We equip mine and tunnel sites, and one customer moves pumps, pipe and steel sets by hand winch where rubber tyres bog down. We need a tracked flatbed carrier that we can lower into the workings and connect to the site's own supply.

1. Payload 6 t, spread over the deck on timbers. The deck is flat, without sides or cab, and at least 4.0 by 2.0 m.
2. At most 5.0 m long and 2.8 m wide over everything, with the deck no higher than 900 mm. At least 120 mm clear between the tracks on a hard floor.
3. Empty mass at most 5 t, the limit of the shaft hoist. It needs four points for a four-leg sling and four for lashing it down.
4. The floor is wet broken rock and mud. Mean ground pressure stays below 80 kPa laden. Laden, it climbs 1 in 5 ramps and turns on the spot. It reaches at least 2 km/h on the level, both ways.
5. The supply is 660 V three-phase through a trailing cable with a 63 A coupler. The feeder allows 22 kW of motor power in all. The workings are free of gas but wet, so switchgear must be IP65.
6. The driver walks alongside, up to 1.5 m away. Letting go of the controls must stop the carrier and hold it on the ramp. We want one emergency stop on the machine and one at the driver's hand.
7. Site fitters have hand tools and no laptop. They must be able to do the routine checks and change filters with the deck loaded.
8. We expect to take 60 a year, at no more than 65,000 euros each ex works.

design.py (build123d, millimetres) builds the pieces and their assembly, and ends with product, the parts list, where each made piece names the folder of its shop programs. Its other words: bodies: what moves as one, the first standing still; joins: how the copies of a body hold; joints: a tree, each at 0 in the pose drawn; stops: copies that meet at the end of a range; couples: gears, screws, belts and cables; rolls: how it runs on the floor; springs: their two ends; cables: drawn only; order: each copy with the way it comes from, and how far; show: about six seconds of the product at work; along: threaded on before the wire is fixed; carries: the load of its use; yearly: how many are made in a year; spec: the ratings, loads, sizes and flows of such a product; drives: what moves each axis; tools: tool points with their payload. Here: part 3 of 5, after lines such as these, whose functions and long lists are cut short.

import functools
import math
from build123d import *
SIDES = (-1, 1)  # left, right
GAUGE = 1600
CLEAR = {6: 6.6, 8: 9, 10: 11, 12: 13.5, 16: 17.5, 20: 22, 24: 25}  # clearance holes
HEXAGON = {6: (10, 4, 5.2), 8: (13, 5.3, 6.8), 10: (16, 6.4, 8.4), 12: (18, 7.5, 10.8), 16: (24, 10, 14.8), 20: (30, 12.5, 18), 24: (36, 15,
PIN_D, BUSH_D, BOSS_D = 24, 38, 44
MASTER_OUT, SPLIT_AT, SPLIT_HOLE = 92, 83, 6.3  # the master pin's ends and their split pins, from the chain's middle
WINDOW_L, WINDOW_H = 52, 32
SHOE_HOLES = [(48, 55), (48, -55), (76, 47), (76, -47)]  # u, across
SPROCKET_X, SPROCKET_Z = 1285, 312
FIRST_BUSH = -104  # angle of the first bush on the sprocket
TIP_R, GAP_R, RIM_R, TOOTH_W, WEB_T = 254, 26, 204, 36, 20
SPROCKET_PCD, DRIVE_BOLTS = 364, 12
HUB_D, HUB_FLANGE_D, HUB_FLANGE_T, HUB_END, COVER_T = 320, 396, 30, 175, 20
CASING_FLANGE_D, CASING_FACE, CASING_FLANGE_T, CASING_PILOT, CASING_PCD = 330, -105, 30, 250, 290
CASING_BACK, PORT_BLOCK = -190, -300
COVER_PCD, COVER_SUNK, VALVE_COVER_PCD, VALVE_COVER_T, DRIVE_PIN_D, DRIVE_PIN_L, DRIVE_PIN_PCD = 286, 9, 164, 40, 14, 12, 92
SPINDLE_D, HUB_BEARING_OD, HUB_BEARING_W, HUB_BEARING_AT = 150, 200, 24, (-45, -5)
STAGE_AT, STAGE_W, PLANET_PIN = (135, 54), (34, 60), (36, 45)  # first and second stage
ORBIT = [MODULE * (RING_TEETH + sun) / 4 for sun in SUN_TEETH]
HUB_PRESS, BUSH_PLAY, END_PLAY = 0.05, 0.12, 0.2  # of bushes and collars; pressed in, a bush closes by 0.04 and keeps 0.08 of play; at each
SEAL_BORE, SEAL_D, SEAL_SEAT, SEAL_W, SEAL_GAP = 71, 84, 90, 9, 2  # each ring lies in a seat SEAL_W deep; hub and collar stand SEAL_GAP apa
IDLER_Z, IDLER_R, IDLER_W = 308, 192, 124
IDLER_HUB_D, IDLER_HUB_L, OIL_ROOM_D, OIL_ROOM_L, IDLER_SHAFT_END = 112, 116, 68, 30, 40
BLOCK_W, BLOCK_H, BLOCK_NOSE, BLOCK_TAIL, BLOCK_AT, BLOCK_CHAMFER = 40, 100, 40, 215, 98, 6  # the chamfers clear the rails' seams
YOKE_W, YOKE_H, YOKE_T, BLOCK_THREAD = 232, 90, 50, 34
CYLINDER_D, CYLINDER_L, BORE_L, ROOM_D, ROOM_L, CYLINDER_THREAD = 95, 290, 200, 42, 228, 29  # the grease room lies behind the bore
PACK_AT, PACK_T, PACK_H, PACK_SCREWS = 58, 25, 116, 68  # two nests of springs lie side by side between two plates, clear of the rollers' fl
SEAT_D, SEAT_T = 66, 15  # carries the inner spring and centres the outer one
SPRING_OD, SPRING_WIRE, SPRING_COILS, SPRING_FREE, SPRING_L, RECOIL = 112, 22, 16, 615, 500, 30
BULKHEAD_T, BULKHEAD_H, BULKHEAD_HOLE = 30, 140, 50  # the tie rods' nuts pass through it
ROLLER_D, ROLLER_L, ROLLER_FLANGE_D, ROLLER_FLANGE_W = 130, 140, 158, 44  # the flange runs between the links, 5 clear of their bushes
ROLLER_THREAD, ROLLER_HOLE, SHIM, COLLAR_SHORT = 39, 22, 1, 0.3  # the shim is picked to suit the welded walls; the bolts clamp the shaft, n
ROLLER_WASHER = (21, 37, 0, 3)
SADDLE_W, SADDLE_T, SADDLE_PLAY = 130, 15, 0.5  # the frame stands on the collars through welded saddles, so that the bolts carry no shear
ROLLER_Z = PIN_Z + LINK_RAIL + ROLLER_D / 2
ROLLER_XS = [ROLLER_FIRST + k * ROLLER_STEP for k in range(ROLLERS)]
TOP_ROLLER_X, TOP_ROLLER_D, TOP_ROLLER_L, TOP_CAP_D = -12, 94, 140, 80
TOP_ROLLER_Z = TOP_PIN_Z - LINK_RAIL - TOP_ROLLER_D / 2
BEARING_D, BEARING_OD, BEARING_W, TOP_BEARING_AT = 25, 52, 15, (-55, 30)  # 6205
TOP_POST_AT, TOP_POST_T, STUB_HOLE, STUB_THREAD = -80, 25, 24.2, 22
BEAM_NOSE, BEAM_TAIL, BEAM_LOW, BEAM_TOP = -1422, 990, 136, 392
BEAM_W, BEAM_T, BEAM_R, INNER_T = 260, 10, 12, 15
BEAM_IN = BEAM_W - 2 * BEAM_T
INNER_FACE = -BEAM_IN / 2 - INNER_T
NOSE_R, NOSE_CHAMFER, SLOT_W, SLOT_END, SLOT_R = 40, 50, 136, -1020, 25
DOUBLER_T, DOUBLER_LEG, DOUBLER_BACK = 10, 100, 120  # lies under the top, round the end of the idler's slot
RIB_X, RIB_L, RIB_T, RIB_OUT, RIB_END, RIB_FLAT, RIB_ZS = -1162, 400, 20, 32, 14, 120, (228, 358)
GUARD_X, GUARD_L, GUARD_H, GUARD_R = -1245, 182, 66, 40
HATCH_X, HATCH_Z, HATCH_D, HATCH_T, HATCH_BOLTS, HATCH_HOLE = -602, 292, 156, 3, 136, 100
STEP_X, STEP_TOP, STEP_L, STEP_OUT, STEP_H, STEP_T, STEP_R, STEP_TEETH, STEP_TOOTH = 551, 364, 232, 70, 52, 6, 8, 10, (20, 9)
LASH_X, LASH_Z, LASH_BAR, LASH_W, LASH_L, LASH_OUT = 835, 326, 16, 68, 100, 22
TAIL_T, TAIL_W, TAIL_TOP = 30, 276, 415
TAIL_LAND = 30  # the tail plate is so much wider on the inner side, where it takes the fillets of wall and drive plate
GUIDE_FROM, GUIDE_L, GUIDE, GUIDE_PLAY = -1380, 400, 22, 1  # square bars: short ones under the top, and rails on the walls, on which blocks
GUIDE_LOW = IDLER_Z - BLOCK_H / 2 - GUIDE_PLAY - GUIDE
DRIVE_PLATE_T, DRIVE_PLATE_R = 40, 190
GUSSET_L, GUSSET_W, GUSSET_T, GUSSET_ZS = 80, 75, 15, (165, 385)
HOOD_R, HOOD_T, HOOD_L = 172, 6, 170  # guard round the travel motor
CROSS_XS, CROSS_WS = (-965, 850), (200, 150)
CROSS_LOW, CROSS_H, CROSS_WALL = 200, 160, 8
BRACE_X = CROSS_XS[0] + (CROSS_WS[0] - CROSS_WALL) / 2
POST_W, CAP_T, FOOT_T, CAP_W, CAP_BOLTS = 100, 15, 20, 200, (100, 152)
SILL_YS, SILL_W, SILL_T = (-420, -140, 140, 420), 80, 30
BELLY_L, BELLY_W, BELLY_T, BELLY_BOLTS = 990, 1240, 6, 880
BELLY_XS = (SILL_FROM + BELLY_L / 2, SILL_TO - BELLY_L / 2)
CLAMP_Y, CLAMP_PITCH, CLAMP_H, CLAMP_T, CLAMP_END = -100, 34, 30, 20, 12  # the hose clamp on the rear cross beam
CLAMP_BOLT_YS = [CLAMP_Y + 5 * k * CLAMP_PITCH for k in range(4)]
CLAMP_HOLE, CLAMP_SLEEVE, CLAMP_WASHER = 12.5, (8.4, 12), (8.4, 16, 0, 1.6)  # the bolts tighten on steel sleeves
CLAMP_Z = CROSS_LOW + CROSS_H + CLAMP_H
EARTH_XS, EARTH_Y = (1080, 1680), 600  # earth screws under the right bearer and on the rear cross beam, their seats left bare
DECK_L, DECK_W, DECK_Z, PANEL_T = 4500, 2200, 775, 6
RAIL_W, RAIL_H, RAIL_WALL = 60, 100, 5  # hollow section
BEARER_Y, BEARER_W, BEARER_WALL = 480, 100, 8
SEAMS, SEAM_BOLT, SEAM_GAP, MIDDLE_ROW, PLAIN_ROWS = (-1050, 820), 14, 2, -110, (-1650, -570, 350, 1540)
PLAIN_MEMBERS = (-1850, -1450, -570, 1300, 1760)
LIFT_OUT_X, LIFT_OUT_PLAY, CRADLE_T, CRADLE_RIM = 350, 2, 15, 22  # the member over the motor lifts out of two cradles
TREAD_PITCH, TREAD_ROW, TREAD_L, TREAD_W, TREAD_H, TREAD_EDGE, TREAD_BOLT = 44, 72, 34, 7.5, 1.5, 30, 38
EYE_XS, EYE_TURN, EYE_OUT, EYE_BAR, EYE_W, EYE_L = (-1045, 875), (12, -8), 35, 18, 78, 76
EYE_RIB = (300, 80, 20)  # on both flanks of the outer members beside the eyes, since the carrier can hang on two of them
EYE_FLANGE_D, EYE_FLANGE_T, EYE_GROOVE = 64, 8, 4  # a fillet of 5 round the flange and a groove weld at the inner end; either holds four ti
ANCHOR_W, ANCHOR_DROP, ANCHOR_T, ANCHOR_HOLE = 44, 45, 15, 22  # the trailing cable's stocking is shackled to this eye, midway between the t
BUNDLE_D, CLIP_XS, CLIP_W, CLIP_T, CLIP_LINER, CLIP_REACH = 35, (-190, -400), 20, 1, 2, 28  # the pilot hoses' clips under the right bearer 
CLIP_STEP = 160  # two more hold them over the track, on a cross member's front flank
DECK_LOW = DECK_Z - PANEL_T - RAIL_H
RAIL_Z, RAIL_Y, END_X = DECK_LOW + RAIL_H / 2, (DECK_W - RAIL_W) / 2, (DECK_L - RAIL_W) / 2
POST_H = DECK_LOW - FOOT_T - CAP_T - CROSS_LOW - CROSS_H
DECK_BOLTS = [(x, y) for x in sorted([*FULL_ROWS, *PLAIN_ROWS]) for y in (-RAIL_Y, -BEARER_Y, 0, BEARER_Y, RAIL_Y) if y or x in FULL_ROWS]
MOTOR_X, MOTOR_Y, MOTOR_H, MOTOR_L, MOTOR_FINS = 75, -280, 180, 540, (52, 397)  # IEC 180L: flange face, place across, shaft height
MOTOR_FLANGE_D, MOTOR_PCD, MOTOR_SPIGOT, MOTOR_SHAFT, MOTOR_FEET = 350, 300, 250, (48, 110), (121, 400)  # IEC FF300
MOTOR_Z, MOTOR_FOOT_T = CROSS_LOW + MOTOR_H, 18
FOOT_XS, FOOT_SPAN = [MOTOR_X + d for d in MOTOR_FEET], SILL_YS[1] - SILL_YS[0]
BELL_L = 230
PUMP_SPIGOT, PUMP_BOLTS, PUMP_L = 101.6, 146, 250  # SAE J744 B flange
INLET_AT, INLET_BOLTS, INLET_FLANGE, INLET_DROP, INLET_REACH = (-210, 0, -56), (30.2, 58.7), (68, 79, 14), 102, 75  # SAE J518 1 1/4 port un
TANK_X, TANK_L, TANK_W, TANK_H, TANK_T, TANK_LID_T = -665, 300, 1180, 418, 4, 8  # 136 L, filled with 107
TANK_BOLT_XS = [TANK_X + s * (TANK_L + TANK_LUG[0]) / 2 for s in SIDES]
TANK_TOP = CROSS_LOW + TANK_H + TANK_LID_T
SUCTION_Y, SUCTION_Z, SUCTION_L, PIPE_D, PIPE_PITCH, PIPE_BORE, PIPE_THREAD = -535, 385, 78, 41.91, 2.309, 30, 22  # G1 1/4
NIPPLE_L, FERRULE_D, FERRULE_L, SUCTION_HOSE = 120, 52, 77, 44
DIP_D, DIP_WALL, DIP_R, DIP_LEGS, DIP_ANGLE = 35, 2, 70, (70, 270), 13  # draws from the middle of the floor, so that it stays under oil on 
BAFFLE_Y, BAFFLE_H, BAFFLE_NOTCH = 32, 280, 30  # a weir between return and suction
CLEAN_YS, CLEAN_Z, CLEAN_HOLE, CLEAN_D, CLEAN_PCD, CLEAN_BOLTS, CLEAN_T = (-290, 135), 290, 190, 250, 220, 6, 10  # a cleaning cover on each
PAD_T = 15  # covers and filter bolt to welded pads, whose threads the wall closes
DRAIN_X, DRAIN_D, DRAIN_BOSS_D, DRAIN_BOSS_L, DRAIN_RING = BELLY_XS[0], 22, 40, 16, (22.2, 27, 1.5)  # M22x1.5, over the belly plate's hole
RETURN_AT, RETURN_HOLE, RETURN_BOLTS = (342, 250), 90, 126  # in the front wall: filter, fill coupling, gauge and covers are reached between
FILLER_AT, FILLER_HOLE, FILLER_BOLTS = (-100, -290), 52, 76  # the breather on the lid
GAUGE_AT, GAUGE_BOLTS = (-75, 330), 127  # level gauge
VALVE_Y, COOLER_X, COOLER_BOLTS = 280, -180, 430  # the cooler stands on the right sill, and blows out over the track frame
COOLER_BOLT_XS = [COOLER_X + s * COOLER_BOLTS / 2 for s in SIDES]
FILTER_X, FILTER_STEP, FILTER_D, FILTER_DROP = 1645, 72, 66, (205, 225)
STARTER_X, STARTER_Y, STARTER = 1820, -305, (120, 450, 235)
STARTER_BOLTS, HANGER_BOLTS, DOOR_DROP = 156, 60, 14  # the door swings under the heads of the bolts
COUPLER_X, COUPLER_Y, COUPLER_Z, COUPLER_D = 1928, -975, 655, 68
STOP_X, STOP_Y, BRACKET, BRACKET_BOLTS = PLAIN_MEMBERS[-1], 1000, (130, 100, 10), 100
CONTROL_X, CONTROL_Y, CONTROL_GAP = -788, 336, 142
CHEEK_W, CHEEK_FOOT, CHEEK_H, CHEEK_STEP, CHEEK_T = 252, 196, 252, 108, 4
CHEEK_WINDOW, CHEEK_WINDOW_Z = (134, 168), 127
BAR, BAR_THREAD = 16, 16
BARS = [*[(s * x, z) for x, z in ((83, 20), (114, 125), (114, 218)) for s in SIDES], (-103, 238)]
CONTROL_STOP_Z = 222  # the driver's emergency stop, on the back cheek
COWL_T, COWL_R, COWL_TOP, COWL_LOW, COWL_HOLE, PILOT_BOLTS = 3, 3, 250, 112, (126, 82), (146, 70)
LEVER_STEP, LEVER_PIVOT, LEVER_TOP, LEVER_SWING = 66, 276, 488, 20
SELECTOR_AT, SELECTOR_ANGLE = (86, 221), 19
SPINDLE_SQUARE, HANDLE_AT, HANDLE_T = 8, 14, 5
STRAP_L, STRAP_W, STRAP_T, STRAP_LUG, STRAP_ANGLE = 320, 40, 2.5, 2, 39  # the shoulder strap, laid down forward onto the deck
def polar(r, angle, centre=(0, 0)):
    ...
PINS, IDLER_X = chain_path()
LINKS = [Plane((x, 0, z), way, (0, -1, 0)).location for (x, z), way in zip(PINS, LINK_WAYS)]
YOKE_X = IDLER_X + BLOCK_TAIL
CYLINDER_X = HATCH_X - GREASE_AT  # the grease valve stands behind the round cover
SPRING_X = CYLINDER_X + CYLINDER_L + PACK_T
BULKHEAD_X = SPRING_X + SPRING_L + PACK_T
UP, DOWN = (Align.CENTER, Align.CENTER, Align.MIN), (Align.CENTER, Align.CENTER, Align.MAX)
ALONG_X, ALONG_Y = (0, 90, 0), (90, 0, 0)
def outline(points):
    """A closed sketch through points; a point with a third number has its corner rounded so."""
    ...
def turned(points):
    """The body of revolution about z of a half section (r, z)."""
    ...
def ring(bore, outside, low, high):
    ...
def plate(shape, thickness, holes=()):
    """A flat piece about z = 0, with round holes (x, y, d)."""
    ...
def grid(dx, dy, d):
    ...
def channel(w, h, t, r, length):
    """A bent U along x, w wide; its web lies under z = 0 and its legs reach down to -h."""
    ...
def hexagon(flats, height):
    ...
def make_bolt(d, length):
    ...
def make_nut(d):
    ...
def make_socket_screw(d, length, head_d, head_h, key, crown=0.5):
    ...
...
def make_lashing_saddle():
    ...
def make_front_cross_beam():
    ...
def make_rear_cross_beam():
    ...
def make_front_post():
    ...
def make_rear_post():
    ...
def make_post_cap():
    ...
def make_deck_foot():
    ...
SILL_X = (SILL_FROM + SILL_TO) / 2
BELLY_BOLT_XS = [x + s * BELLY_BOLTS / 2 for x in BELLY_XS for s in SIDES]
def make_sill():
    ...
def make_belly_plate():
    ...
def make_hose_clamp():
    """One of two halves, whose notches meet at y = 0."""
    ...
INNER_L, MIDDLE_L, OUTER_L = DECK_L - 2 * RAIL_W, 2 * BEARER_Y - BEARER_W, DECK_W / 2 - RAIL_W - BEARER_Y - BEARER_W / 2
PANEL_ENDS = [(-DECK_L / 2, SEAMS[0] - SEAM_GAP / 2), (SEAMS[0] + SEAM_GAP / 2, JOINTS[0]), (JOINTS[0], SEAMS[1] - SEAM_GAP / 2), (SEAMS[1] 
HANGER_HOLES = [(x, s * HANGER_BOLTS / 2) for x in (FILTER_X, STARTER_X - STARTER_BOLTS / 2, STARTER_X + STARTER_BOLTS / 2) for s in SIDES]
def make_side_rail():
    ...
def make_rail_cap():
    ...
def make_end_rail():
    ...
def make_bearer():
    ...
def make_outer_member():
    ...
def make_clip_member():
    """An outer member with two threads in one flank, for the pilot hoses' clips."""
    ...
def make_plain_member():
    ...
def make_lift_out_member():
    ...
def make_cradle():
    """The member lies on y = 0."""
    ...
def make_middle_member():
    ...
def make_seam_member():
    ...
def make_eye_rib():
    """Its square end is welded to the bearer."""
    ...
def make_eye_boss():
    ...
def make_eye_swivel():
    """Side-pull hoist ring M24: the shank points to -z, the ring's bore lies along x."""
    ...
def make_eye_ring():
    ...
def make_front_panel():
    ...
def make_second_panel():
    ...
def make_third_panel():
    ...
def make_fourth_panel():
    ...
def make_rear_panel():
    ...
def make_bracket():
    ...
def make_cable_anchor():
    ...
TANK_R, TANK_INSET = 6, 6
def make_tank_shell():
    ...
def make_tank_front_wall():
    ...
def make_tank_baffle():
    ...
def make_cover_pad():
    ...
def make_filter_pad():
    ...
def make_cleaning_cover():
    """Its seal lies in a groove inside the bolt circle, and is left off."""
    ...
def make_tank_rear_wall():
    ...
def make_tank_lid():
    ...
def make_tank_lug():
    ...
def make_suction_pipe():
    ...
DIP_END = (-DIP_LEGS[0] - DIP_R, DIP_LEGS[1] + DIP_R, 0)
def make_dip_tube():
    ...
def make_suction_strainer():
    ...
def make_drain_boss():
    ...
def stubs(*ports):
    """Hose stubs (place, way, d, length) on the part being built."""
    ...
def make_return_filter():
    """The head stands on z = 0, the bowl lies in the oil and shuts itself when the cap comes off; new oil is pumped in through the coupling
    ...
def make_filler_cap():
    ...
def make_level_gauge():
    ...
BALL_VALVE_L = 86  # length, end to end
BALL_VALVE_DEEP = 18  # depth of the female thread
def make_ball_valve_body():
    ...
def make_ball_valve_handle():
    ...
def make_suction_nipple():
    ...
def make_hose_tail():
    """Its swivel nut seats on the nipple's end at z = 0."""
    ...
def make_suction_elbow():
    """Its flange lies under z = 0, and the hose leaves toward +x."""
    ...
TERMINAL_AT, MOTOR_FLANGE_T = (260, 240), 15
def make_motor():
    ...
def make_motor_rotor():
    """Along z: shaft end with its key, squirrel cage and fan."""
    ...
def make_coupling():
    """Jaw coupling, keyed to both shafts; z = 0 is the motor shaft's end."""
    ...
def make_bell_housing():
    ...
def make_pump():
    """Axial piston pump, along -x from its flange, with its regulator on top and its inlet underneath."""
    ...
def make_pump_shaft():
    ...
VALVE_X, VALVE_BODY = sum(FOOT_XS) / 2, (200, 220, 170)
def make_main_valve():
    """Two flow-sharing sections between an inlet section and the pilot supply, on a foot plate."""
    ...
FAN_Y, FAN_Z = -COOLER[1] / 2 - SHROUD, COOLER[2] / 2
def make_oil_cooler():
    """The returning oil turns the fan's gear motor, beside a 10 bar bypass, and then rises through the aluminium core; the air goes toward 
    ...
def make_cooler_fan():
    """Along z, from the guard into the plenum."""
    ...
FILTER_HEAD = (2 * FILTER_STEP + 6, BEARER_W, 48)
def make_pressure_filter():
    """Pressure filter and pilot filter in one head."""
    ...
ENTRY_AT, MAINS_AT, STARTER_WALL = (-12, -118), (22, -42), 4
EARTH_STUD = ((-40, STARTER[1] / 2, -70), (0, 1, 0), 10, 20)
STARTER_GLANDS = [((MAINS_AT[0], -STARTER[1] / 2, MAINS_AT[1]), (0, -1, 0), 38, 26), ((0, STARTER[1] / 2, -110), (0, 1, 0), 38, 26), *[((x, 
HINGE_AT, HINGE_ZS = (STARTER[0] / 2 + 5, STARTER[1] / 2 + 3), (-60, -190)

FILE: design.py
def make_starter_box():
    with BuildPart() as box:
        Box(*STARTER, align=DOWN)
        with Locations((STARTER_WALL, 0, -STARTER_WALL)):
            Box(STARTER[0], STARTER[1] - 2 * STARTER_WALL, STARTER[2] - 2 * STARTER_WALL, align=DOWN, mode=Mode.SUBTRACT)
        with Locations((STARTER[0] / 2, 0, 0)):
            Box(STARTER_WALL, STARTER[1], DOOR_DROP + 8, align=(Align.MAX, Align.CENTER, Align.MAX))  # the lintel, on which the door seals
        with Locations(*[(*HINGE_AT, z) for z in HINGE_ZS]):
            Cylinder(3, 20, align=DOWN)
            Box(25, 6, 20, align=(Align.MAX, Align.CENTER, Align.MAX))
        with Locations((0, -BEARER_Y - STARTER_Y, 0)):
            Box(STARTER_BOLTS + 24, HANGER_BOLTS + 30, STARTER_WALL, align=DOWN)
            with GridLocations(STARTER_BOLTS, HANGER_BOLTS, 2, 2):
                Hole(CLEAR[10] / 2)
        add(stubs(*STARTER_GLANDS, EARTH_STUD, ((-35, -STARTER[1] / 2 + 90, -STARTER[2]), (0, 0, -1), 16, 22), ((-STARTER[0] / 2, -100, -205), (-1, 0, 0), 20, 8)))  # the last two are a drain plug and a blanking plug
        add(stubs(*[(Vector(at) - Vector(way) * 5, way, d - 14, length + 5) for at, way, d, length in STARTER_GLANDS]), mode=Mode.SUBTRACT)
    return box.part


def make_starter_door():
    with BuildPart() as door:
        with Locations((STARTER[0] / 2, 0, -DOOR_DROP)):
            Box(5, STARTER[1], STARTER[2] - DOOR_DROP, align=(Align.MIN, Align.CENTER, Align.MAX))
        with Locations(*[(*HINGE_AT, z) for z in HINGE_ZS]):
            Cylinder(5, 20, align=UP)
        with Locations(Plane.YZ.offset(STARTER[0] / 2 + 5)):
            with Locations((-100, -54)):  # the isolator's handle
                Cylinder(25, 8, align=UP)
                Box(14, 70, 28, align=UP)
            with Locations((15, -120), (65, -120)):  # start and stop
                Cylinder(15, 12, align=UP)
            with Locations(*[(25 - STARTER[1] / 2, z) for z in HINGE_ZS]):  # quarter-turn locks
                Cylinder(13, 5, align=UP)
    return door.part


def make_cable_entry():
    with BuildPart() as entry:
        with BuildSketch():
            Circle(50)
            with Locations((0, -58), (0, 58)):
                Circle(14)
            make_hull()
        extrude(amount=10)
        Cylinder(46, 32, align=UP)
        Cylinder(16, 56, align=UP)
        with Locations((0, -58), (0, 58)):
            Cylinder(8, 17, align=UP)
    return entry.part


def make_switchgear(w, h, deep):
    """A rail-mounted device with its terminal ledges; its back lies on x = 0."""
    with BuildPart() as device:
        Box(0.6 * deep, w, h, align=(Align.MIN, Align.CENTER, Align.CENTER))
        Box(deep, w, 0.55 * h, align=(Align.MIN, Align.CENTER, Align.CENTER))
    return device.part


def make_cable_coupler():
    """Along z, with its foot toward +y."""
    r = COUPLER_D / 2
    body = turned([(0, -85), (r - 5, -85), (r - 5, -62), (r, -62), (r, -40), (r - 3, -40), (r - 3, 35), (r + 2, 35), (r + 2, 85), (0, 85)])
    with BuildPart() as coupler:
        add(body)
        with Locations((0, 45, 0)):
            Box(40, 20, 60, align=(Align.CENTER, Align.MAX, Align.CENTER))
            Box(BRACKET_BOLTS + 20, 6, 40, align=(Align.CENTER, Align.MAX, Align.CENTER))
            with GridLocations(BRACKET_BOLTS, 0, 2, 1):
                Cylinder(CLEAR[8] / 2, 20, rotation=ALONG_Y, mode=Mode.SUBTRACT)
    return coupler.part


def make_coupler_gland():
    nut = hexagon(44, 16)
    with BuildPart() as gland:
        add(nut)
        Cylinder(19, 40, align=UP)
    return gland.part


def make_stop_box():
    with BuildPart() as box:
        with BuildSketch():
            RectangleRounded(68, 68, 5)
        extrude(amount=55)
        Box(BRACKET_BOLTS + 20, 24, 5, align=UP)
        with GridLocations(BRACKET_BOLTS, 0, 2, 1):
            Hole(CLEAR[8] / 2)
        Cylinder(15, 66, align=UP)
    return box.part


def make_stop_button():
    return turned([(0, 66), (9, 66), (9, 75), (20, 75), (20, 94, 9), (0, 94)])


# ---------------------------------------------------------------- pilot control: z = 0 on the deck, the levers side by side along x
def control_cheek(holes):
    low, top, (w, h) = CHEEK_FOOT / 2, CHEEK_W / 2, CHEEK_WINDOW
    with BuildSketch() as shape:
        add(outline([(-low, 0, 10), (low, 0, 10), (low, CHEEK_STEP - 12, 6), (top, CHEEK_STEP + 4, 8), (top, CHEEK_H, 16), (-top, CHEEK_H, 16), (-top, CHEEK_STEP + 4, 8), (-low, CHEEK_STEP - 12, 6)]))
        with Locations((0, CHEEK_WINDOW_Z)):
            RectangleRounded(w, h, 18, mode=Mode.SUBTRACT)
    return plate(shape.sketch, CHEEK_T, [*[(x, z, CLEAR[8]) for x, z in BARS], *holes])


def make_front_cheek():
    return control_cheek([(*SELECTOR_AT, 16.5)])


def make_back_cheek():
    return control_cheek([(s * BRACKET_BOLTS / 2, CONTROL_STOP_Z, CLEAR[8]) for s in SIDES])


def make_control_bar():
    with BuildPart() as bar:
        Box(BAR, BAR, CONTROL_GAP)
        Cylinder(3, BAR, rotation=ALONG_X, mode=Mode.SUBTRACT)
    return tapped_ends(bar.part, 8, BAR_THREAD, (CONTROL_GAP / 2, 1), (-CONTROL_GAP / 2, -1))


COWL_W = 2 * BARS[3][0] + BAR + 2 * COWL_T


def make_control_cowl():
    blank = channel(COWL_W, COWL_TOP - COWL_LOW, COWL_T, COWL_R, CONTROL_GAP - 1)
    with BuildPart() as cowl:
        with Locations(Rotation(0, 0, 90)):
            add(blank)
        with BuildSketch():
            RectangleRounded(*COWL_HOLE, 4)
            with GridLocations(*PILOT_BOLTS, 2, 2):
                Circle(CLEAR[6] / 2)
        extrude(amount=-COWL_T, mode=Mode.SUBTRACT)
        with Locations(*[(0, 0, z - COWL_TOP) for x, z in BARS[3::2]]):
            Cylinder(CLEAR[6] / 2, COWL_W, rotation=ALONG_X, mode=Mode.SUBTRACT)
    return cowl.part


def make_control_strap():
    """Drawn at its shortest, as a U; the steel lugs at its ends hold it clear of the cheeks."""
    blank = channel(COWL_W + 2 * (STRAP_LUG + STRAP_T), STRAP_L + STRAP_W / 2, STRAP_T, 60, STRAP_W)
    with BuildPart() as strap:
        add(blank)
        with Locations(*[(0, s * (COWL_W + STRAP_LUG) / 2, -STRAP_L) for s in SIDES]):
            Cylinder(10, STRAP_LUG, rotation=ALONG_Y)
        with Locations((0, 0, -STRAP_L)):
            Cylinder(CLEAR[6] / 2, 2 * COWL_W, rotation=ALONG_Y, mode=Mode.SUBTRACT)
    return strap.part


PILOT_LOW, BOOT_W, BOOT_R = 132, 50, 36


def make_pilot_valve():
    """Two sections on one flange, with their hose fittings underneath."""
    with BuildPart() as valve:
        with Locations((0, 0, COWL_TOP)):
            Box(PILOT_BOLTS[0] + 16, PILOT_BOLTS[1] + 22, 6, align=UP)
            with GridLocations(*PILOT_BOLTS, 2, 2):
                Hole(CLEAR[6] / 2)
            Box(LEVER_STEP, 60, COWL_TOP - PILOT_LOW, align=DOWN)
            with GridLocations(LEVER_STEP, 0, 2, 1):
                Box(42, COWL_HOLE[1] - 4, COWL_TOP - PILOT_LOW, align=DOWN)
        with Locations(*[Location((s * LEVER_STEP / 2, 2 - COWL_HOLE[1] / 2, PILOT_LOW + 24), ALONG_Y) for s in SIDES]):  # a screw plug in each section
            Cylinder(11, 1.5, align=UP)
            Cylinder(3.5, 8, mode=Mode.SUBTRACT)
        with Locations((0, 0, PILOT_LOW)), GridLocations(LEVER_STEP, 44, 2, 2):
            Cylinder(7, 60, align=DOWN)
            with Locations((0, 0, -14)):
                Cylinder(10, 16, align=DOWN)
        with Locations((0, 0, PILOT_LOW - 70)):
            Box(LEVER_STEP + 40, 62, 26)
    return valve.part


def make_lever_boot():
    """About the lever's pivot, which lies along x."""
    with BuildPart() as boot:
        with BuildSketch(Plane.YZ):
            Circle(BOOT_R + 12)
            Rectangle(2 * BOOT_R + 24, LEVER_PIVOT - COWL_TOP - 6, align=(Align.CENTER, Align.MAX))
            with Locations((0, COWL_TOP + 6 - LEVER_PIVOT)):
                Rectangle(4 * BOOT_R, BOOT_R, align=(Align.CENTER, Align.MAX), mode=Mode.SUBTRACT)
        extrude(amount=BOOT_W / 2, both=True)
        fillet(boot.edges().filter_by(GeomType.CIRCLE), 4)
        with BuildSketch(Plane.YZ):
            Circle(12.1)
            Polygon(*[polar(r, 90 + s * LEVER_SWING, polar(7.05, 90 + s * (90 + LEVER_SWING))) for s, r in ((-1, 0), (-1, 70), (1, 70), (1, 0))], align=None)
        extrude(amount=7.2, both=True, mode=Mode.SUBTRACT)
    return boot.part


def make_lever():
    with BuildPart() as lever:
        Cylinder(12, 14, rotation=ALONG_X)
        Cylinder(7, LEVER_TOP - LEVER_PIVOT - 30, align=UP)
    return lever.part


def make_lever_gaiter():
    return turned([(7, BOOT_R + 12.5), (22, BOOT_R + 12.5), (24, BOOT_R + 18), (20, BOOT_R + 34), (11, BOOT_R + 48), (7, BOOT_R + 48)])


def make_lever_grip():
    top = LEVER_TOP - LEVER_PIVOT
    return turned([(7, top - 72), (8.5, top - 72), (10.5, top, 2), (0, top), (0, top - 30), (7, top - 30)])


def make_speed_selector():
    """Rotary valve for a panel, with three detents: levers locked out (as drawn), low range, high range. Its neck stands on z = 0."""
    with BuildPart() as valve:
        Box(32, 32, 50, align=DOWN)
        Cylinder(8, HANDLE_AT - 0.5, align=UP)
        with Locations((0, 0, -20)):
            Sphere(10.1, mode=Mode.SUBTRACT)
            Cylinder(6.05, 40, align=UP, mode=Mode.SUBTRACT)
            with BuildSketch(Plane.XY.offset(-6)):  # the quarter turn of the stop pin
                Polygon((-2, -2), (-2, 13), (13, 13), (13, -2), align=None)
                Circle(13, mode=Mode.INTERSECT)
        extrude(amount=4.2, mode=Mode.SUBTRACT)
    return valve.part


def make_selector_spindle():
    """Ball, stem with its stop pin, and the square for the handle."""
    with BuildPart() as spindle:
        with Locations((0, 0, -20)):
            Sphere(10)
            Cylinder(6, 20 + HANDLE_AT, align=UP)
        with Locations((0, 0, -5.9)):
            Box(12, 4, 4, align=(Align.MIN, Align.CENTER, Align.MIN))
        with Locations((0, 0, HANDLE_AT)):
            Box(SPINDLE_SQUARE, SPINDLE_SQUARE, HANDLE_T - 0.5, align=UP, rotation=(0, 0, -SELECTOR_ANGLE))
        with Locations((0, 0, HANDLE_AT + HANDLE_T)):
            Cylinder(2.5, 13, align=DOWN, mode=Mode.SUBTRACT)
    return spindle.part


def make_selector_nut():
    blank = hexagon(24, 8)
    with BuildPart() as nut:
        add(blank)
        Hole(8)
    return nut.part


def make_selector_handle():
    with BuildSketch() as shape:
        add(outline([(-148, -7, 6), (0, -16), (66, -10, 8), (66, 10, 8), (0, 16), (-148, 7, 6)]))
        Rectangle(SPINDLE_SQUARE + 0.2, SPINDLE_SQUARE + 0.2, mode=Mode.SUBTRACT)
    return plate(shape.sketch, HANDLE_T)


# ---------------------------------------------------------------- places
def at(x, y, z, way=(0, 0, 1), across=None):
    """The piece's z points along way, its x along across."""
    return Plane((x, y, z), across or ((0, 1, 0) if way[0] else (1, 0, 0)), way).location


def upright(x, y, z):
    return at(x, y, z, (0, -1, 0))


def endwise(x, y, z):
    return at(x, y, z, (1, 0, 0))


def track_y(side, out=0):
    return side * (GAUGE / 2 + out)


def outward(side, x, out, z, way=1):
    """On a track, out from its middle, with the piece's z pointing outward (way = -1: inward)."""
    return at(x, track_y(side, out), z, (0, side * way, 0))

def drive(side, out=0, turn=0):
    return outward(side, SPROCKET_X, out, SPROCKET_Z) * Rot(0, 0, -side * turn)


def tensioner(side, x, across=0, up=0):
    return endwise(x, track_y(side) + across, IDLER_Z + up)


def nests(*xs):
    """On the axis of each nest of springs, at each of xs."""
    return [tensioner(s, x, k * PACK_AT) for s in SIDES for x in xs for k in SIDES]


def wheel_ends(wheels, z, out, way):
    """At both ends of each roller or idler (side, x, shift outward), with the piece's z pointing away from the wheel's middle (way = -1: toward it)."""
    return [outward(s, x, shift + k * out, z, k * way) for s, x, shift in wheels for k in SIDES]


def cylinder_place(side):
    return at(CYLINDER_X, track_y(side), IDLER_Z, (1, 0, 0), (0, side, 0))


def each(piece, places):
    return [place * piece for place in places]


def pair(piece, place):
    return [place(side) * piece for side in SIDES]


SHOES = [Pos(0, track_y(s), 0) * link for s in SIDES for link in LINKS]
ROLLER_PLACES, IDLER_PLACES = [(s, x, SHIM / 2) for s in SIDES for x in ROLLER_XS], [(s, IDLER_X, 0) for s in SIDES]
ROLLER_BOLTS = [outward(s, x, out, ROLLER_Z, k) for s, x, shift in ROLLER_PLACES for k, out in zip(SIDES, (INNER_FACE, BEAM_W / 2))]
POSTS = [(x, s * BEARER_Y) for x in CROSS_XS for s in SIDES]
MEMBER_XS = [*PLAIN_MEMBERS, LIFT_OUT_X, *SEAMS, MIDDLE_ROW]
BEARER_BOLTS = [(x, y) for x, y in DECK_BOLTS if abs(y) == BEARER_Y and abs(x) < END_X]
RAIL_BOLTS = [spot for spot in DECK_BOLTS if spot not in BEARER_BOLTS]
LASHINGS = [at(x * LASH_X, track_y(s, BEAM_W / 2), LASH_Z, (0, s, 0), (s, 0, 0)) for s in SIDES for x in SIDES]
EYES = [at(x, s * (DECK_W / 2 + EYE_FLANGE_T), RAIL_Z, (0, s, 0), (-s, 0, 0)) * Rot(0, 0, s * turn) for s in SIDES for x, turn in zip(EYE_XS, EYE_TURN)]
TANK_WALL_XS = [TANK_X + s * (TANK_L / 2 - TANK_INSET - TANK_T / 2) for s in SIDES]
SUCTION_X = TANK_WALL_XS[1] - TANK_T / 2
DIP_TUBE, GAUGE_X = Pos(SUCTION_X, SUCTION_Y, SUCTION_Z) * Rot(-DIP_ANGLE, 0, 0), TANK_WALL_XS[0] - TANK_T / 2
BALL_VALVE_X = SUCTION_X + SUCTION_L - BALL_VALVE_DEEP + BALL_VALVE_L / 2
BALL_VALVE = upright(BALL_VALVE_X, SUCTION_Y, SUCTION_Z)
NIPPLE_X, DIP_MOUTH = BALL_VALVE_X + BALL_VALVE_L / 2 - BALL_VALVE_DEEP, DIP_TUBE * at(*DIP_END, (0, 1, 0))
STRAINER = DIP_MOUTH * Pos(0, 0, SUCTION_L - BALL_VALVE_DEEP)
COVERS, RETURN = [at(GAUGE_X - PAD_T, y, CROSS_LOW + CLEAN_Z, (-1, 0, 0)) for y in CLEAN_YS], at(GAUGE_X - PAD_T, RETURN_AT[0], CROSS_LOW + RETURN_AT[1], (-1, 0, 0), (0, -1, 0))
MOTOR, PUMP, VALVE = Pos(MOTOR_X, MOTOR_Y, MOTOR_Z), Pos(MOTOR_X - BELL_L, MOTOR_Y, MOTOR_Z), Pos(VALVE_X, VALVE_Y, CROSS_LOW)
COOLER_PLACE, FILTER, STARTER_PLACE = Pos(COOLER_X, SILL_YS[-1], CROSS_LOW), Pos(FILTER_X, -BEARER_Y, DECK_LOW), Pos(STARTER_X, STARTER_Y, DECK_LOW)
FILLER, INLET, FAN = Pos(TANK_X + FILLER_AT[0], FILLER_AT[1], TANK_TOP), PUMP * Pos(INLET_AT), COOLER_PLACE * at(0, FAN_Y, FAN_Z, (0, 1, 0))
GEAR_X = STARTER_X - STARTER[0] / 2 + STARTER_WALL
COUPLER_TOP, STOP_Z = COUPLER_Z + 45, DECK_LOW - BRACKET[1] / 2 - 10
CONTROL = Pos(CONTROL_X, CONTROL_Y, DECK_Z + TREAD_H)
CHEEK_Y = CONTROL_GAP / 2 + CHEEK_T
LEVERS = [CONTROL * Pos(s * LEVER_STEP / 2, 0, LEVER_PIVOT) for s in SIDES]
SELECTOR = CONTROL * upright(SELECTOR_AT[0], -CONTROL_GAP / 2, SELECTOR_AT[1])
STRAP = CONTROL * at(0, *polar(STRAP_L, 180 + STRAP_ANGLE, (0, BARS[5][1])), (0, *polar(1, 180 + STRAP_ANGLE)), (0, *polar(1, 90 + STRAP_ANGLE)))
TURNED_OVER, CROSSWISE = (0, 0, -1), Rot(0, 0, 90)
OUTER_Y = BEARER_Y + (BEARER_W + OUTER_L) / 2
OUTER_PLACES = [Pos(x, s * OUTER_Y, RAIL_Z) * CROSSWISE for s in SIDES for x in MEMBER_XS]
EARTHS = [*[at(x, BEARER_Y, DECK_LOW, TURNED_OVER, (0, s, 0)) for x, s in zip(EARTH_XS, (1, -1))], Pos(CROSS_XS[1], EARTH_Y, CROSS_LOW + CROSS_H)]
CLIPS = [at(CLIP_XS[0], BEARER_Y, DECK_LOW, TURNED_OVER, (-1, 0, 0)), at(CLIP_XS[1], RAIL_Y, DECK_LOW, TURNED_OVER, (0, 1, 0)),
         *[at(MIDDLE_ROW - RAIL_W / 2, OUTER_Y + s * CLIP_STEP / 2, RAIL_Z, (-1, 0, 0), TURNED_OVER) for s in SIDES]]
STOPS = [at(STOP_X, STOP_Y, STOP_Z, (0, 1, 0)), CONTROL * at(0, CHEEK_Y, CONTROL_STOP_Z, (0, 1, 0))]

if __name__ == "__main__":
    assembly = Compound(children=[
        Pos(0, track_y(-1), 0) * make_left_track_beam(),  # Left track beam-1
        Pos(0, track_y(1), 0) * make_right_track_beam(),  # Right track beam-1
        *pair(make_inner_wall(), lambda s: upright(0, track_y(s, INNER_FACE + INNER_T / 2), 0)),  # Inner wall
        *each(make_cheek_rib(), [at(RIB_X, track_y(s, BEAM_W / 2), z, (0, 0, s)) for s in SIDES for z in RIB_ZS]),  # Cheek rib
        *each(make_front_guard(), [upright(GUARD_X, track_y(s, k * (BEAM_W - BEAM_T) / 2), BEAM_LOW) for s in SIDES for k in SIDES]),  # Front guard
        *each(make_guide_bar(), [Pos(GUIDE_FROM + GUIDE_L / 2, track_y(s, k * (BEAM_IN / 2 - BEAM_R - GUIDE / 2)), BEAM_TOP - BEAM_T - GUIDE / 2) for s in SIDES for k in SIDES]),  # Guide bar
        *each(make_guide_rail(), [Pos((GUIDE_FROM + BULKHEAD_X) / 2, track_y(s, k * (BEAM_IN - GUIDE) / 2), GUIDE_LOW + GUIDE / 2) for s in SIDES for k in SIDES]),  # Guide rail
        *each(make_roller_saddle(), [upright(x, track_y(s, k * (BEAM_IN - SADDLE_T) / 2), ROLLER_Z) for s in SIDES for k in SIDES for x in ROLLER_XS]),  # Roller saddle
        *pair(make_bulkhead(), lambda s: tensioner(s, BULKHEAD_X + BULKHEAD_T / 2)),  # Bulkhead
        *pair(make_frame_brace(), lambda s: endwise(BRACE_X, track_y(s), BEAM_LOW)),  # Frame brace
        *pair(make_slot_doubler(), lambda s: Pos(SLOT_END, track_y(s), BEAM_TOP - BEAM_T - DOUBLER_T / 2)),  # Slot doubler
        *pair(make_tail_plate(), lambda s: endwise(BEAM_TAIL + TAIL_T / 2, track_y(s, -TAIL_LAND / 2), (TAIL_TOP + BEAM_LOW) / 2)),  # Tail plate
        *pair(make_drive_plate(), lambda s: upright(SPROCKET_X, track_y(s, CASING_FACE - DRIVE_PLATE_T / 2), SPROCKET_Z)),  # Drive plate
        *each(make_gusset(), [at(BEAM_TAIL + TAIL_T, track_y(s, CASING_FACE), z, (0, 0, s)) for s in SIDES for z in GUSSET_ZS]),  # Gusset
        *pair(make_motor_guard(), lambda s: upright(SPROCKET_X, track_y(s, CASING_FACE - DRIVE_PLATE_T - HOOD_L / 2), SPROCKET_Z) * Rot(0, 0, 200)),  # Motor guard
        *pair(make_top_roller_post(), lambda s: upright(TOP_ROLLER_X, track_y(s, TOP_POST_AT - TOP_POST_T / 2), TOP_ROLLER_Z)),  # Top roller post
        *pair(make_step(), lambda s: at(STEP_X, track_y(s, BEAM_W / 2 + STEP_OUT), STEP_TOP - STEP_H / 2, (0, s, 0), (0, 0, 1))),  # Step
        *each(make_lashing_saddle(), LASHINGS),  # Lashing saddle
        *each(make_lashing_ring(), [place * Pos(0, 0, LASH_OUT) for place in LASHINGS]),  # Lashing ring
        *pair(make_adjuster_cover(), lambda s: outward(s, HATCH_X, (BEAM_W + HATCH_T) / 2, HATCH_Z)),  # Adjuster cover
        *each(make_bolt(8, 12), [outward(s, HATCH_X + k * HATCH_BOLTS / 2, BEAM_W / 2 + HATCH_T, HATCH_Z) for s in SIDES for k in SIDES]),  # Cover bolt
        Pos(CROSS_XS[0], 0, CROSS_LOW + CROSS_H / 2) * CROSSWISE * make_front_cross_beam(),  # Front cross beam-1
        Pos(CROSS_XS[1], 0, CROSS_LOW + CROSS_H / 2) * CROSSWISE * make_rear_cross_beam(),  # Rear cross beam-1
        *each(make_front_post(), [at(x, y, CROSS_LOW + CROSS_H + POST_H / 2, (1, 0, 0), (0, 0, 1)) for x, y in POSTS[:2]]),  # Front post
        *each(make_rear_post(), [at(x, y, CROSS_LOW + CROSS_H + POST_H / 2, (1, 0, 0), (0, 0, 1)) for x, y in POSTS[2:]]),  # Rear post
        *each(make_post_cap(), [Pos(x, y, DECK_LOW - FOOT_T - CAP_T / 2) for x, y in POSTS]),  # Post cap
        *each(make_sill(), [Pos(SILL_X, y, CROSS_LOW - SILL_T / 2) for y in SILL_YS]),  # Sill
        *each(make_belly_plate(), [Pos(x, 0, CROSS_LOW - SILL_T - BELLY_T / 2) for x in BELLY_XS]),  # Belly plate
        *each(make_bolt(12, 25), [at(x, y, CROSS_LOW - SILL_T - BELLY_T, TURNED_OVER) for x in BELLY_BOLT_XS for y in SILL_YS]),  # Belly bolt
        *pair(make_hose_clamp(), lambda k: at(CROSS_XS[1], 0, CLAMP_Z, (k, 0, 0))),  # Hose clamp
        *each(ring(*CLAMP_SLEEVE, -CLAMP_H, CLAMP_H), [Pos(CROSS_XS[1], y, CLAMP_Z) for y in CLAMP_BOLT_YS]),  # Clamp sleeve
        *each(ring(*CLAMP_WASHER), [Pos(CROSS_XS[1], y, CLAMP_Z + CLAMP_H) for y in CLAMP_BOLT_YS]),  # Clamp washer
        *each(make_bolt(8, 70), [Pos(CROSS_XS[1], y, CLAMP_Z + CLAMP_H + CLAMP_WASHER[3]) for y in CLAMP_BOLT_YS]),  # Clamp bolt
        *each(make_roller(), [outward(*place, ROLLER_Z) for place in ROLLER_PLACES]),  # Roller
        *each(make_roller_shaft(), [outward(*place, ROLLER_Z) for place in ROLLER_PLACES]),  # Roller shaft
        *each(make_oil_plug(), [*[outward(s, x, shift + ROLLER_PORT, ROLLER_Z) for s, x, shift in ROLLER_PLACES], *[outward(s, IDLER_X, IDLER_END, IDLER_Z) for s in SIDES]]),  # Oil plug
        *each(make_roller_shim(), [outward(s, x, shift - BEAM_IN / 2, ROLLER_Z) for s, x, shift in ROLLER_PLACES]),  # Roller shim
        *each(make_bush(), wheel_ends(ROLLER_PLACES, ROLLER_Z, ROLLER_THRUST - END_PLAY, -1)),  # Roller bush
        *each(make_floating_seal(), [*wheel_ends(ROLLER_PLACES, ROLLER_Z, ROLLER_L / 2 - SEAL_W, 1), *wheel_ends(ROLLER_PLACES, ROLLER_Z, ROLLER_THRUST + COLLAR_FLOOR, -1)]),  # Roller seal
        *each(make_roller_collar(), wheel_ends(ROLLER_PLACES, ROLLER_Z, ROLLER_THRUST, 1)),  # Roller collar
        *each(ring(*ROLLER_WASHER), ROLLER_BOLTS),  # Roller washer
        *each(make_bolt(20, 45), [place * Pos(0, 0, ROLLER_WASHER[3]) for place in ROLLER_BOLTS]),  # Roller bolt
        *pair(make_top_roller(), lambda s: outward(s, TOP_ROLLER_X, 0, TOP_ROLLER_Z)),  # Top roller
        *pair(make_top_roller_shaft(), lambda s: outward(s, TOP_ROLLER_X, 0, TOP_ROLLER_Z)),  # Top roller shaft
        *each(ring(BEARING_D, 33.6, 0, BEARING_W), [outward(s, TOP_ROLLER_X, out, TOP_ROLLER_Z) for s in SIDES for out in TOP_BEARING_AT]),  # Top bearing inner ring
        *each(ring(33.8, BEARING_OD, 0, BEARING_W), [outward(s, TOP_ROLLER_X, out, TOP_ROLLER_Z) for s in SIDES for out in TOP_BEARING_AT]),  # Top bearing outer ring
        *pair(make_shaft_seal(35, BEARING_OD, 7), lambda s: outward(s, TOP_ROLLER_X, 2 - TOP_END, TOP_ROLLER_Z)),  # Top roller seal
        *pair(ring(10.5, 30, 0, 2.5), lambda s: outward(s, TOP_ROLLER_X, STUB_END, TOP_ROLLER_Z)),  # Top roller washer
        *pair(make_bolt(10, 20), lambda s: outward(s, TOP_ROLLER_X, STUB_END + 2.5, TOP_ROLLER_Z)),  # Top roller bolt
        *pair(make_top_roller_cap(), lambda s: outward(s, TOP_ROLLER_X, TOP_END, TOP_ROLLER_Z)),  # Top roller cap
        *pair(make_nut(24), lambda s: outward(s, TOP_ROLLER_X, TOP_POST_AT - TOP_POST_T, TOP_ROLLER_Z, -1)),  # Top roller nut
        *pair(make_idler(), lambda s: upright(IDLER_X, track_y(s), IDLER_Z) * Rot(0, 0, 36)),  # Idler
        *pair(make_idler_shaft(), lambda s: outward(s, IDLER_X, 0, IDLER_Z)),  # Idler shaft
        *each(make_bush(), wheel_ends(IDLER_PLACES, IDLER_Z, IDLER_THRUST - END_PLAY, -1)),  # Idler bush
        *each(make_floating_seal(), [*wheel_ends(IDLER_PLACES, IDLER_Z, IDLER_HUB_L / 2 - SEAL_W, 1), *wheel_ends(IDLER_PLACES, IDLER_Z, IDLER_THRUST + COLLAR_FLOOR, -1)]),  # Idler seal
        *each(make_idler_collar(), wheel_ends(IDLER_PLACES, IDLER_Z, IDLER_THRUST, 1)),  # Idler collar
        *each(make_slide_block(), [upright(IDLER_X, track_y(s, k * BLOCK_AT), IDLER_Z) for s in SIDES for k in SIDES]),  # Slide block
        *each(make_socket_screw(12, 20, 0, 0, 6), [at(IDLER_X - IDLER_SHAFT_END / 2 - 19.98, track_y(s, k * BLOCK_AT), IDLER_Z, (-1, 0, 0)) for s in SIDES for k in SIDES]),  # Idler set screw
        *pair(make_yoke(), lambda s: tensioner(s, YOKE_X + YOKE_T / 2)),  # Yoke
        *each(make_bolt(16, 80), [endwise(YOKE_X + YOKE_T, track_y(s, k * BLOCK_AT), IDLER_Z) for s in SIDES for k in SIDES]),  # Yoke bolt
        *pair(make_tension_rod(), lambda s: tensioner(s, YOKE_X + YOKE_T)),  # Tension rod
        *pair(make_piston_seal(), lambda s: tensioner(s, YOKE_X + YOKE_T + ROD_GROOVE[0])),  # Piston seal
        *pair(make_grease_cylinder(), cylinder_place),  # Grease cylinder
        *pair(make_grease_valve(), lambda s: outward(s, HATCH_X, CYLINDER_D / 2, IDLER_Z)),  # Grease valve
        *pair(make_front_spring_plate(), lambda s: tensioner(s, SPRING_X - PACK_T / 2)),  # Front spring plate
        *pair(make_rear_spring_plate(), lambda s: tensioner(s, BULKHEAD_X - PACK_T / 2)),  # Rear spring plate
        *each(make_socket_screw(12, 50, 18, 12, 10), [tensioner(s, x, up=k * PACK_SCREWS / 2) for s in SIDES for x in (SPRING_X, BULKHEAD_X + BULKHEAD_T) for k in SIDES]),  # Pack screw
        *each(make_spring_seat(), nests(SPRING_X + SEAT_T / 2, SPRING_X + SPRING_L - SEAT_T / 2)),  # Spring seat
        *each(make_recoil_spring(), nests(SPRING_X)),  # Recoil spring
        *each(make_inner_spring(), nests(SPRING_X + SEAT_T)),  # Inner spring
        *each(make_tie_rod(), nests(SPRING_X + SEAT_T)),  # Tie rod
        *each(make_nut(24), nests(BULKHEAD_X, BULKHEAD_X + HEXAGON[24][2])),  # Preload nut
        *pair(make_drive_casing(), drive),  # Drive casing
        *pair(make_drive_valve_cover(), drive),  # Drive valve cover
        *pair(make_swash_plate(), drive),  # Swash plate
        *pair(make_drive_brake(), drive),  # Drive brake
        *pair(make_drive_rotor(), drive),  # Drive rotor
        *each(ring(30.1, 62, 0, 16), [drive(s, out) for s in SIDES for out in (CASING_BACK - 16, -25)]),  # Rotor bearing
        *pair(make_first_carrier(), drive),  # First carrier
        *each(make_planet(0), [drive(s, STAGE_AT[0]) * Pos(*polar(ORBIT[0], 120 * k)) for s in SIDES for k in range(3)]),  # First planet
        *pair(make_second_carrier(), drive),  # Second carrier
        *each(make_planet(1), [drive(s, STAGE_AT[1]) * Pos(*polar(ORBIT[1], 120 * k)) for s in SIDES for k in range(3)]),  # Second planet
        *each(make_hub_bearing_ring(False), [drive(s, out) for s in SIDES for out in HUB_BEARING_AT]),  # Hub bearing inner ring
        *each(make_hub_bearing_ring(True), [drive(s, out) for s in SIDES for out in HUB_BEARING_AT]),  # Hub bearing outer ring
        *pair(make_face_seal(), drive),  # Face seal
        *pair(make_drive_hub(), lambda s: drive(s, 0, FIRST_BUSH)),  # Drive hub
        *pair(make_drive_cover(), lambda s: drive(s, 0, FIRST_BUSH % 30 - 30)),  # Drive cover
        *each(make_socket_screw(8, 25, 13, 8, 6), [drive(s, HUB_END + COVER_T - COVER_SUNK, FIRST_BUSH) * Pos(x, y) for s in SIDES for x, y in bolt_circle(COVER_PCD)]),  # Drive cover screw
        *each(make_socket_screw(12, 60, 18, 12, 10), [drive(s) * at(x, y, CASING_BACK - VALVE_COVER_T, TURNED_OVER) for s in SIDES for x, y in bolt_circle(VALVE_COVER_PCD, 4)]),  # Valve cover screw
        *each(make_bolt(16, 65), [outward(s, SPROCKET_X + x, CASING_FACE - DRIVE_PLATE_T, SPROCKET_Z + z, -1) for s in SIDES for x, z in bolt_circle(CASING_PCD)]),  # Drive bolt
        *pair(make_sprocket(), lambda s: drive(s, 0, FIRST_BUSH)),  # Sprocket
        *each(make_socket_screw(16, 45, 24, 16, 14, 1.5), [drive(s, WEB_T / 2, FIRST_BUSH) * Pos(x, y) for s in SIDES for x, y in bolt_circle(SPROCKET_PCD)]),  # Sprocket bolt
        *pair(make_track_chain(), lambda s: Pos(0, track_y(s), 0)),  # Track chain
        *each(make_split_pin(), [Pos(0, track_y(s), 0) * LINKS[-1] * at(PIN_D / 2, 0, j * SPLIT_AT, (1, 0, 0)) for s in SIDES for j in SIDES]),  # Split pin
        *each(make_track_shoe(), SHOES),  # Track shoe
        *each(make_bolt(12, 40), [shoe * at(u, SHOE_BACK, w, (0, 1, 0)) for shoe in SHOES for u, w in SHOE_HOLES]),  # Shoe bolt
        *each(make_track_nut(), [shoe * at(u, WINDOW_H / 2, w, (0, -1, 0)) for shoe in SHOES for u, w in SHOE_HOLES]),  # Shoe nut
        at(TANK_X, 0, CROSS_LOW, TURNED_OVER) * make_tank_shell(),  # Tank shell-1
        endwise(TANK_WALL_XS[0], 0, CROSS_LOW) * make_tank_front_wall(),  # Tank front wall-1
        endwise(TANK_WALL_XS[1], 0, CROSS_LOW) * make_tank_rear_wall(),  # Tank rear wall-1
        Pos(TANK_X, 0, TANK_TOP - TANK_LID_T / 2) * make_tank_lid(),  # Tank lid-1
        upright(TANK_X, BAFFLE_Y, CROSS_LOW + TANK_T) * make_tank_baffle(),  # Tank baffle-1
        *each(make_cover_pad(), [place * Pos(0, 0, -PAD_T / 2) for place in COVERS]),  # Cover pad
        *each(make_cleaning_cover(), COVERS),  # Cleaning cover
        *each(make_bolt(8, 20), [place * Pos(x, y, CLEAN_T) for place in COVERS for x, y in bolt_circle(CLEAN_PCD, CLEAN_BOLTS)]),  # Cleaning bolt
        RETURN * Pos(0, 0, -PAD_T / 2) * make_filter_pad(),  # Filter pad-1
        *each(make_tank_lug(), [at(x, y, CROSS_LOW + TANK_T / 2, across=(s, 0, 0)) for s, x in zip(SIDES, TANK_BOLT_XS) for y in SILL_YS[::3]]),  # Tank lug
        *each(make_bolt(12, 25), [Pos(x, y, CROSS_LOW + TANK_T) for x in TANK_BOLT_XS for y in SILL_YS[::3]]),  # Tank bolt
        *each(make_suction_pipe(), [endwise(SUCTION_X, SUCTION_Y, SUCTION_Z), DIP_MOUTH]),  # Suction pipe
        DIP_TUBE * make_dip_tube(),  # Dip tube-1
        STRAINER * make_suction_strainer(),  # Suction strainer-1
        Pos(DRAIN_X, 0, CROSS_LOW - DRAIN_BOSS_L) * make_drain_boss(),  # Drain boss-1
        at(DRAIN_X, 0, CROSS_LOW - DRAIN_BOSS_L, TURNED_OVER) * ring(*DRAIN_RING[:2], 0, DRAIN_RING[2]),  # Drain ring-1
        at(DRAIN_X, 0, CROSS_LOW - DRAIN_BOSS_L - DRAIN_RING[2], TURNED_OVER) * make_drain_plug(),  # Drain plug-1
        BALL_VALVE * make_ball_valve_body(),  # Ball valve body-1
        BALL_VALVE * make_ball_valve_handle(),  # Ball valve handle-1
        endwise(NIPPLE_X, SUCTION_Y, SUCTION_Z) * make_suction_nipple(),  # Suction nipple-1
        endwise(NIPPLE_X + NIPPLE_L, SUCTION_Y, SUCTION_Z) * make_hose_tail(),  # Hose tail-1
        RETURN * make_return_filter(),  # Return filter-1
        FILLER * make_filler_cap(),  # Filler cap-1
        *pair(make_bolt(8, 20), lambda s: RETURN * Pos(s * RETURN_BOLTS / 2, 0, 10)),  # Lid bolt
        *pair(make_bolt(8, 12), lambda s: FILLER * Pos(0, s * FILLER_BOLTS / 2, 4)),  # Filler bolt
        at(GAUGE_X, GAUGE_AT[0], CROSS_LOW + GAUGE_AT[1], (-1, 0, 0)) * make_level_gauge(),  # Level gauge-1
        *each(make_nut(10), [endwise(GAUGE_X + TANK_T, GAUGE_AT[0], CROSS_LOW + GAUGE_AT[1] + s * GAUGE_BOLTS / 2) for s in SIDES]),  # Gauge nut
        *each(make_bolt(10, 35), [at(GAUGE_X - 18, GAUGE_AT[0], CROSS_LOW + GAUGE_AT[1] + s * GAUGE_BOLTS / 2, (-1, 0, 0)) for s in SIDES]),  # Gauge bolt
        MOTOR * make_motor(),  # Motor-1
        MOTOR * endwise(0, 0, 0) * make_motor_rotor(),  # Motor rotor-1
        *each(make_bolt(12, 30), [Pos(x, y, CROSS_LOW + MOTOR_FOOT_T) for x in FOOT_XS for y in SILL_YS[:2]]),  # Motor bolt
        MOTOR * endwise(-MOTOR_SHAFT[1], 0, 0) * make_coupling(),  # Coupling-1
        MOTOR * at(0, 0, 0, (1, 0, 0), (0, 0, 1)) * make_bell_housing(),  # Bell housing-1
        *each(make_bolt(16, 50), [MOTOR * at(-18, y, z, (-1, 0, 0)) for y, z in bolt_circle(MOTOR_PCD, 4, 45)]),  # Bell bolt
        *each(make_nut(16), [MOTOR * endwise(MOTOR_FLANGE_T, y, z) for y, z in bolt_circle(MOTOR_PCD, 4, 45)]),  # Bell nut
        PUMP * make_pump(),  # Pump-1
        PUMP * endwise(0, 0, 0) * make_pump_shaft(),  # Pump shaft-1
        *each(make_bolt(12, 35), [PUMP * at(-14, 0, s * PUMP_BOLTS / 2, (-1, 0, 0)) for s in SIDES]),  # Pump bolt
        INLET * make_suction_elbow(),  # Suction elbow-1

        *each(make_socket_screw(10, 25, 16, 10, 8), [INLET * at(x, y, -INLET_FLANGE[2], TURNED_OVER) for x, y, _ in grid(*INLET_BOLTS, 0)]),  # Elbow screw
        VALVE * make_main_valve(),  # Main valve-1
        *each(make_bolt(12, 35), [Pos(x, y, CROSS_LOW + 15) for x in FOOT_XS for y in SILL_YS[2:]]),  # Valve bolt
        COOLER_PLACE * make_oil_cooler(),  # Oil cooler-1
        FAN * make_cooler_fan(),  # Cooler fan-1
        *each(make_bolt(12, 25), [Pos(x, SILL_YS[-1], CROSS_LOW + 6) for x in COOLER_BOLT_XS]),  # Cooler bolt
        *pair(make_side_rail(), lambda s: Pos(0, s * RAIL_Y, RAIL_Z)),  # Side rail
        *each(make_rail_cap(), [endwise(k * (DECK_L / 2 - 2), s * RAIL_Y, RAIL_Z) for s in SIDES for k in SIDES]),  # Rail cap
        *each(make_hose_clip(), CLIPS),  # Hose clip
        *each(make_bolt(6, 10), [place * Pos(0, 0, 2 * CLIP_T) for place in CLIPS]),  # Clip bolt
        upright(END_X, 0, DECK_LOW - ANCHOR_DROP) * make_cable_anchor(),  # Cable anchor-1
        *pair(make_end_rail(), lambda k: Pos(k * END_X, 0, RAIL_Z) * CROSSWISE),  # End rail
        *pair(make_bearer(), lambda s: Pos(0, s * BEARER_Y, RAIL_Z)),  # Bearer
        *each(make_outer_member(), OUTER_PLACES[:-1]),  # Outer member
        OUTER_PLACES[-1] * make_clip_member(),  # Clip member-1
        *each(make_eye_rib(), [at(x + k * (RAIL_W + EYE_RIB[2]) / 2, s * (BEARER_Y + (BEARER_W + EYE_RIB[0]) / 2), RAIL_Z, (1, 0, 0), (0, s, 0)) for s in SIDES for x in SEAMS for k in SIDES]),  # Eye rib
        *each(make_plain_member(), [Pos(x, 0, RAIL_Z) * CROSSWISE for x in PLAIN_MEMBERS]),  # Plain member
        Pos(LIFT_OUT_X, 0, RAIL_Z) * CROSSWISE * make_lift_out_member(),  # Lift out member-1
        *pair(make_cradle(), lambda s: upright(LIFT_OUT_X, s * (MIDDLE_L - CRADLE_T) / 2, DECK_LOW)),  # Cradle
        Pos(MIDDLE_ROW, 0, RAIL_Z) * CROSSWISE * make_middle_member(),  # Middle member-1
        *each(make_seam_member(), [Pos(x, 0, RAIL_Z) * CROSSWISE for x in SEAMS]),  # Seam member
        *each(make_deck_foot(), [Pos(x, y, DECK_LOW - FOOT_T / 2) for x, y in POSTS]),  # Deck foot
        *each(make_bolt(16, 30), [at(x + dx, y + dy, DECK_LOW - FOOT_T - CAP_T, TURNED_OVER) for x, y in POSTS for dx, dy, _ in grid(*CAP_BOLTS, 0)]),  # Post bolt
        *each(make_eye_boss(), [place * Pos(0, 0, -EYE_FLANGE_T) for place in EYES]),  # Eye boss
        *each(make_eye_swivel(), EYES),  # Eye swivel
        *each(make_eye_ring(), [place * Pos(0, 0, EYE_OUT) for place in EYES]),  # Eye ring
        Pos(sum(PANEL_ENDS[0]) / 2, 0, DECK_Z - PANEL_T / 2) * make_front_panel(),  # Front panel-1
        Pos(sum(PANEL_ENDS[1]) / 2, 0, DECK_Z - PANEL_T / 2) * make_second_panel(),  # Second panel-1
        Pos(sum(PANEL_ENDS[2]) / 2, 0, DECK_Z - PANEL_T / 2) * make_third_panel(),  # Third panel-1
        Pos(sum(PANEL_ENDS[3]) / 2, 0, DECK_Z - PANEL_T / 2) * make_fourth_panel(),  # Fourth panel-1
        Pos(sum(PANEL_ENDS[4]) / 2, 0, DECK_Z - PANEL_T / 2) * make_rear_panel(),  # Rear panel-1
        *each(make_rivet_nut(RAIL_WALL), [Pos(x, y, DECK_Z - PANEL_T) for x, y in RAIL_BOLTS]),  # Rail nut
        *each(make_rivet_nut(BEARER_WALL), [*[Pos(x, y, DECK_Z - PANEL_T) for x, y in BEARER_BOLTS], *[at(x, y - BEARER_Y, DECK_LOW, TURNED_OVER) for x, y in HANGER_HOLES]]),  # Bearer nut
        *each(make_bolt(10, 30), [Pos(x, y, DECK_Z) for x, y in DECK_BOLTS]),  # Deck bolt
        FILTER * make_pressure_filter(),  # Pressure filter-1
        *each(make_bolt(10, 70), [at(x, y - BEARER_Y, DECK_LOW - FILTER_HEAD[2], TURNED_OVER) for x, y in HANGER_HOLES[:2]]),  # Filter bolt
        STARTER_PLACE * make_starter_box(),  # Starter box-1
        STARTER_PLACE * make_starter_door(),  # Starter door-1
        STARTER_PLACE * upright(ENTRY_AT[0], -STARTER[1] / 2, ENTRY_AT[1]) * make_cable_entry(),  # Cable entry-1
        Pos(GEAR_X, STARTER_Y - 120, DECK_LOW - 54) * make_switchgear(70, 90, 100),  # Fused isolator-1
        Pos(GEAR_X, STARTER_Y + 15, DECK_LOW - 80) * make_switchgear(55, 110, 105),  # Contactor-1
        Pos(GEAR_X, STARTER_Y + 150, DECK_LOW - 110) * make_switchgear(60, 60, 95),  # Overload relay-1
        Pos(GEAR_X, STARTER_Y + 150, DECK_LOW - 45) * make_switchgear(60, 60, 80),  # Earth-leakage relay-1
        Pos(GEAR_X, STARTER_Y - 120, DECK_LOW - 175) * make_switchgear(90, 85, 85),  # Control transformer-1
        *each(make_bolt(10, 25), [at(x, y - BEARER_Y, DECK_LOW - STARTER_WALL, TURNED_OVER) for x, y in HANGER_HOLES[2:]]),  # Starter bolt
        *each(make_earth_terminal(), EARTHS),  # Earth terminal
        *each(make_bolt(8, 12), [place * Pos(0, 0, EARTH_PALM) for place in EARTHS]),  # Earth bolt
        Pos(COUPLER_X + 10, COUPLER_Y, COUPLER_TOP + BRACKET[2] / 2) * CROSSWISE * make_bracket(),  # Bracket-1
        at(STOP_X, STOP_Y - BRACKET[2] / 2, STOP_Z + 10, (0, 1, 0)) * make_bracket(),  # Bracket-2
        endwise(COUPLER_X, COUPLER_Y, COUPLER_Z) * make_cable_coupler(),  # Cable coupler-1
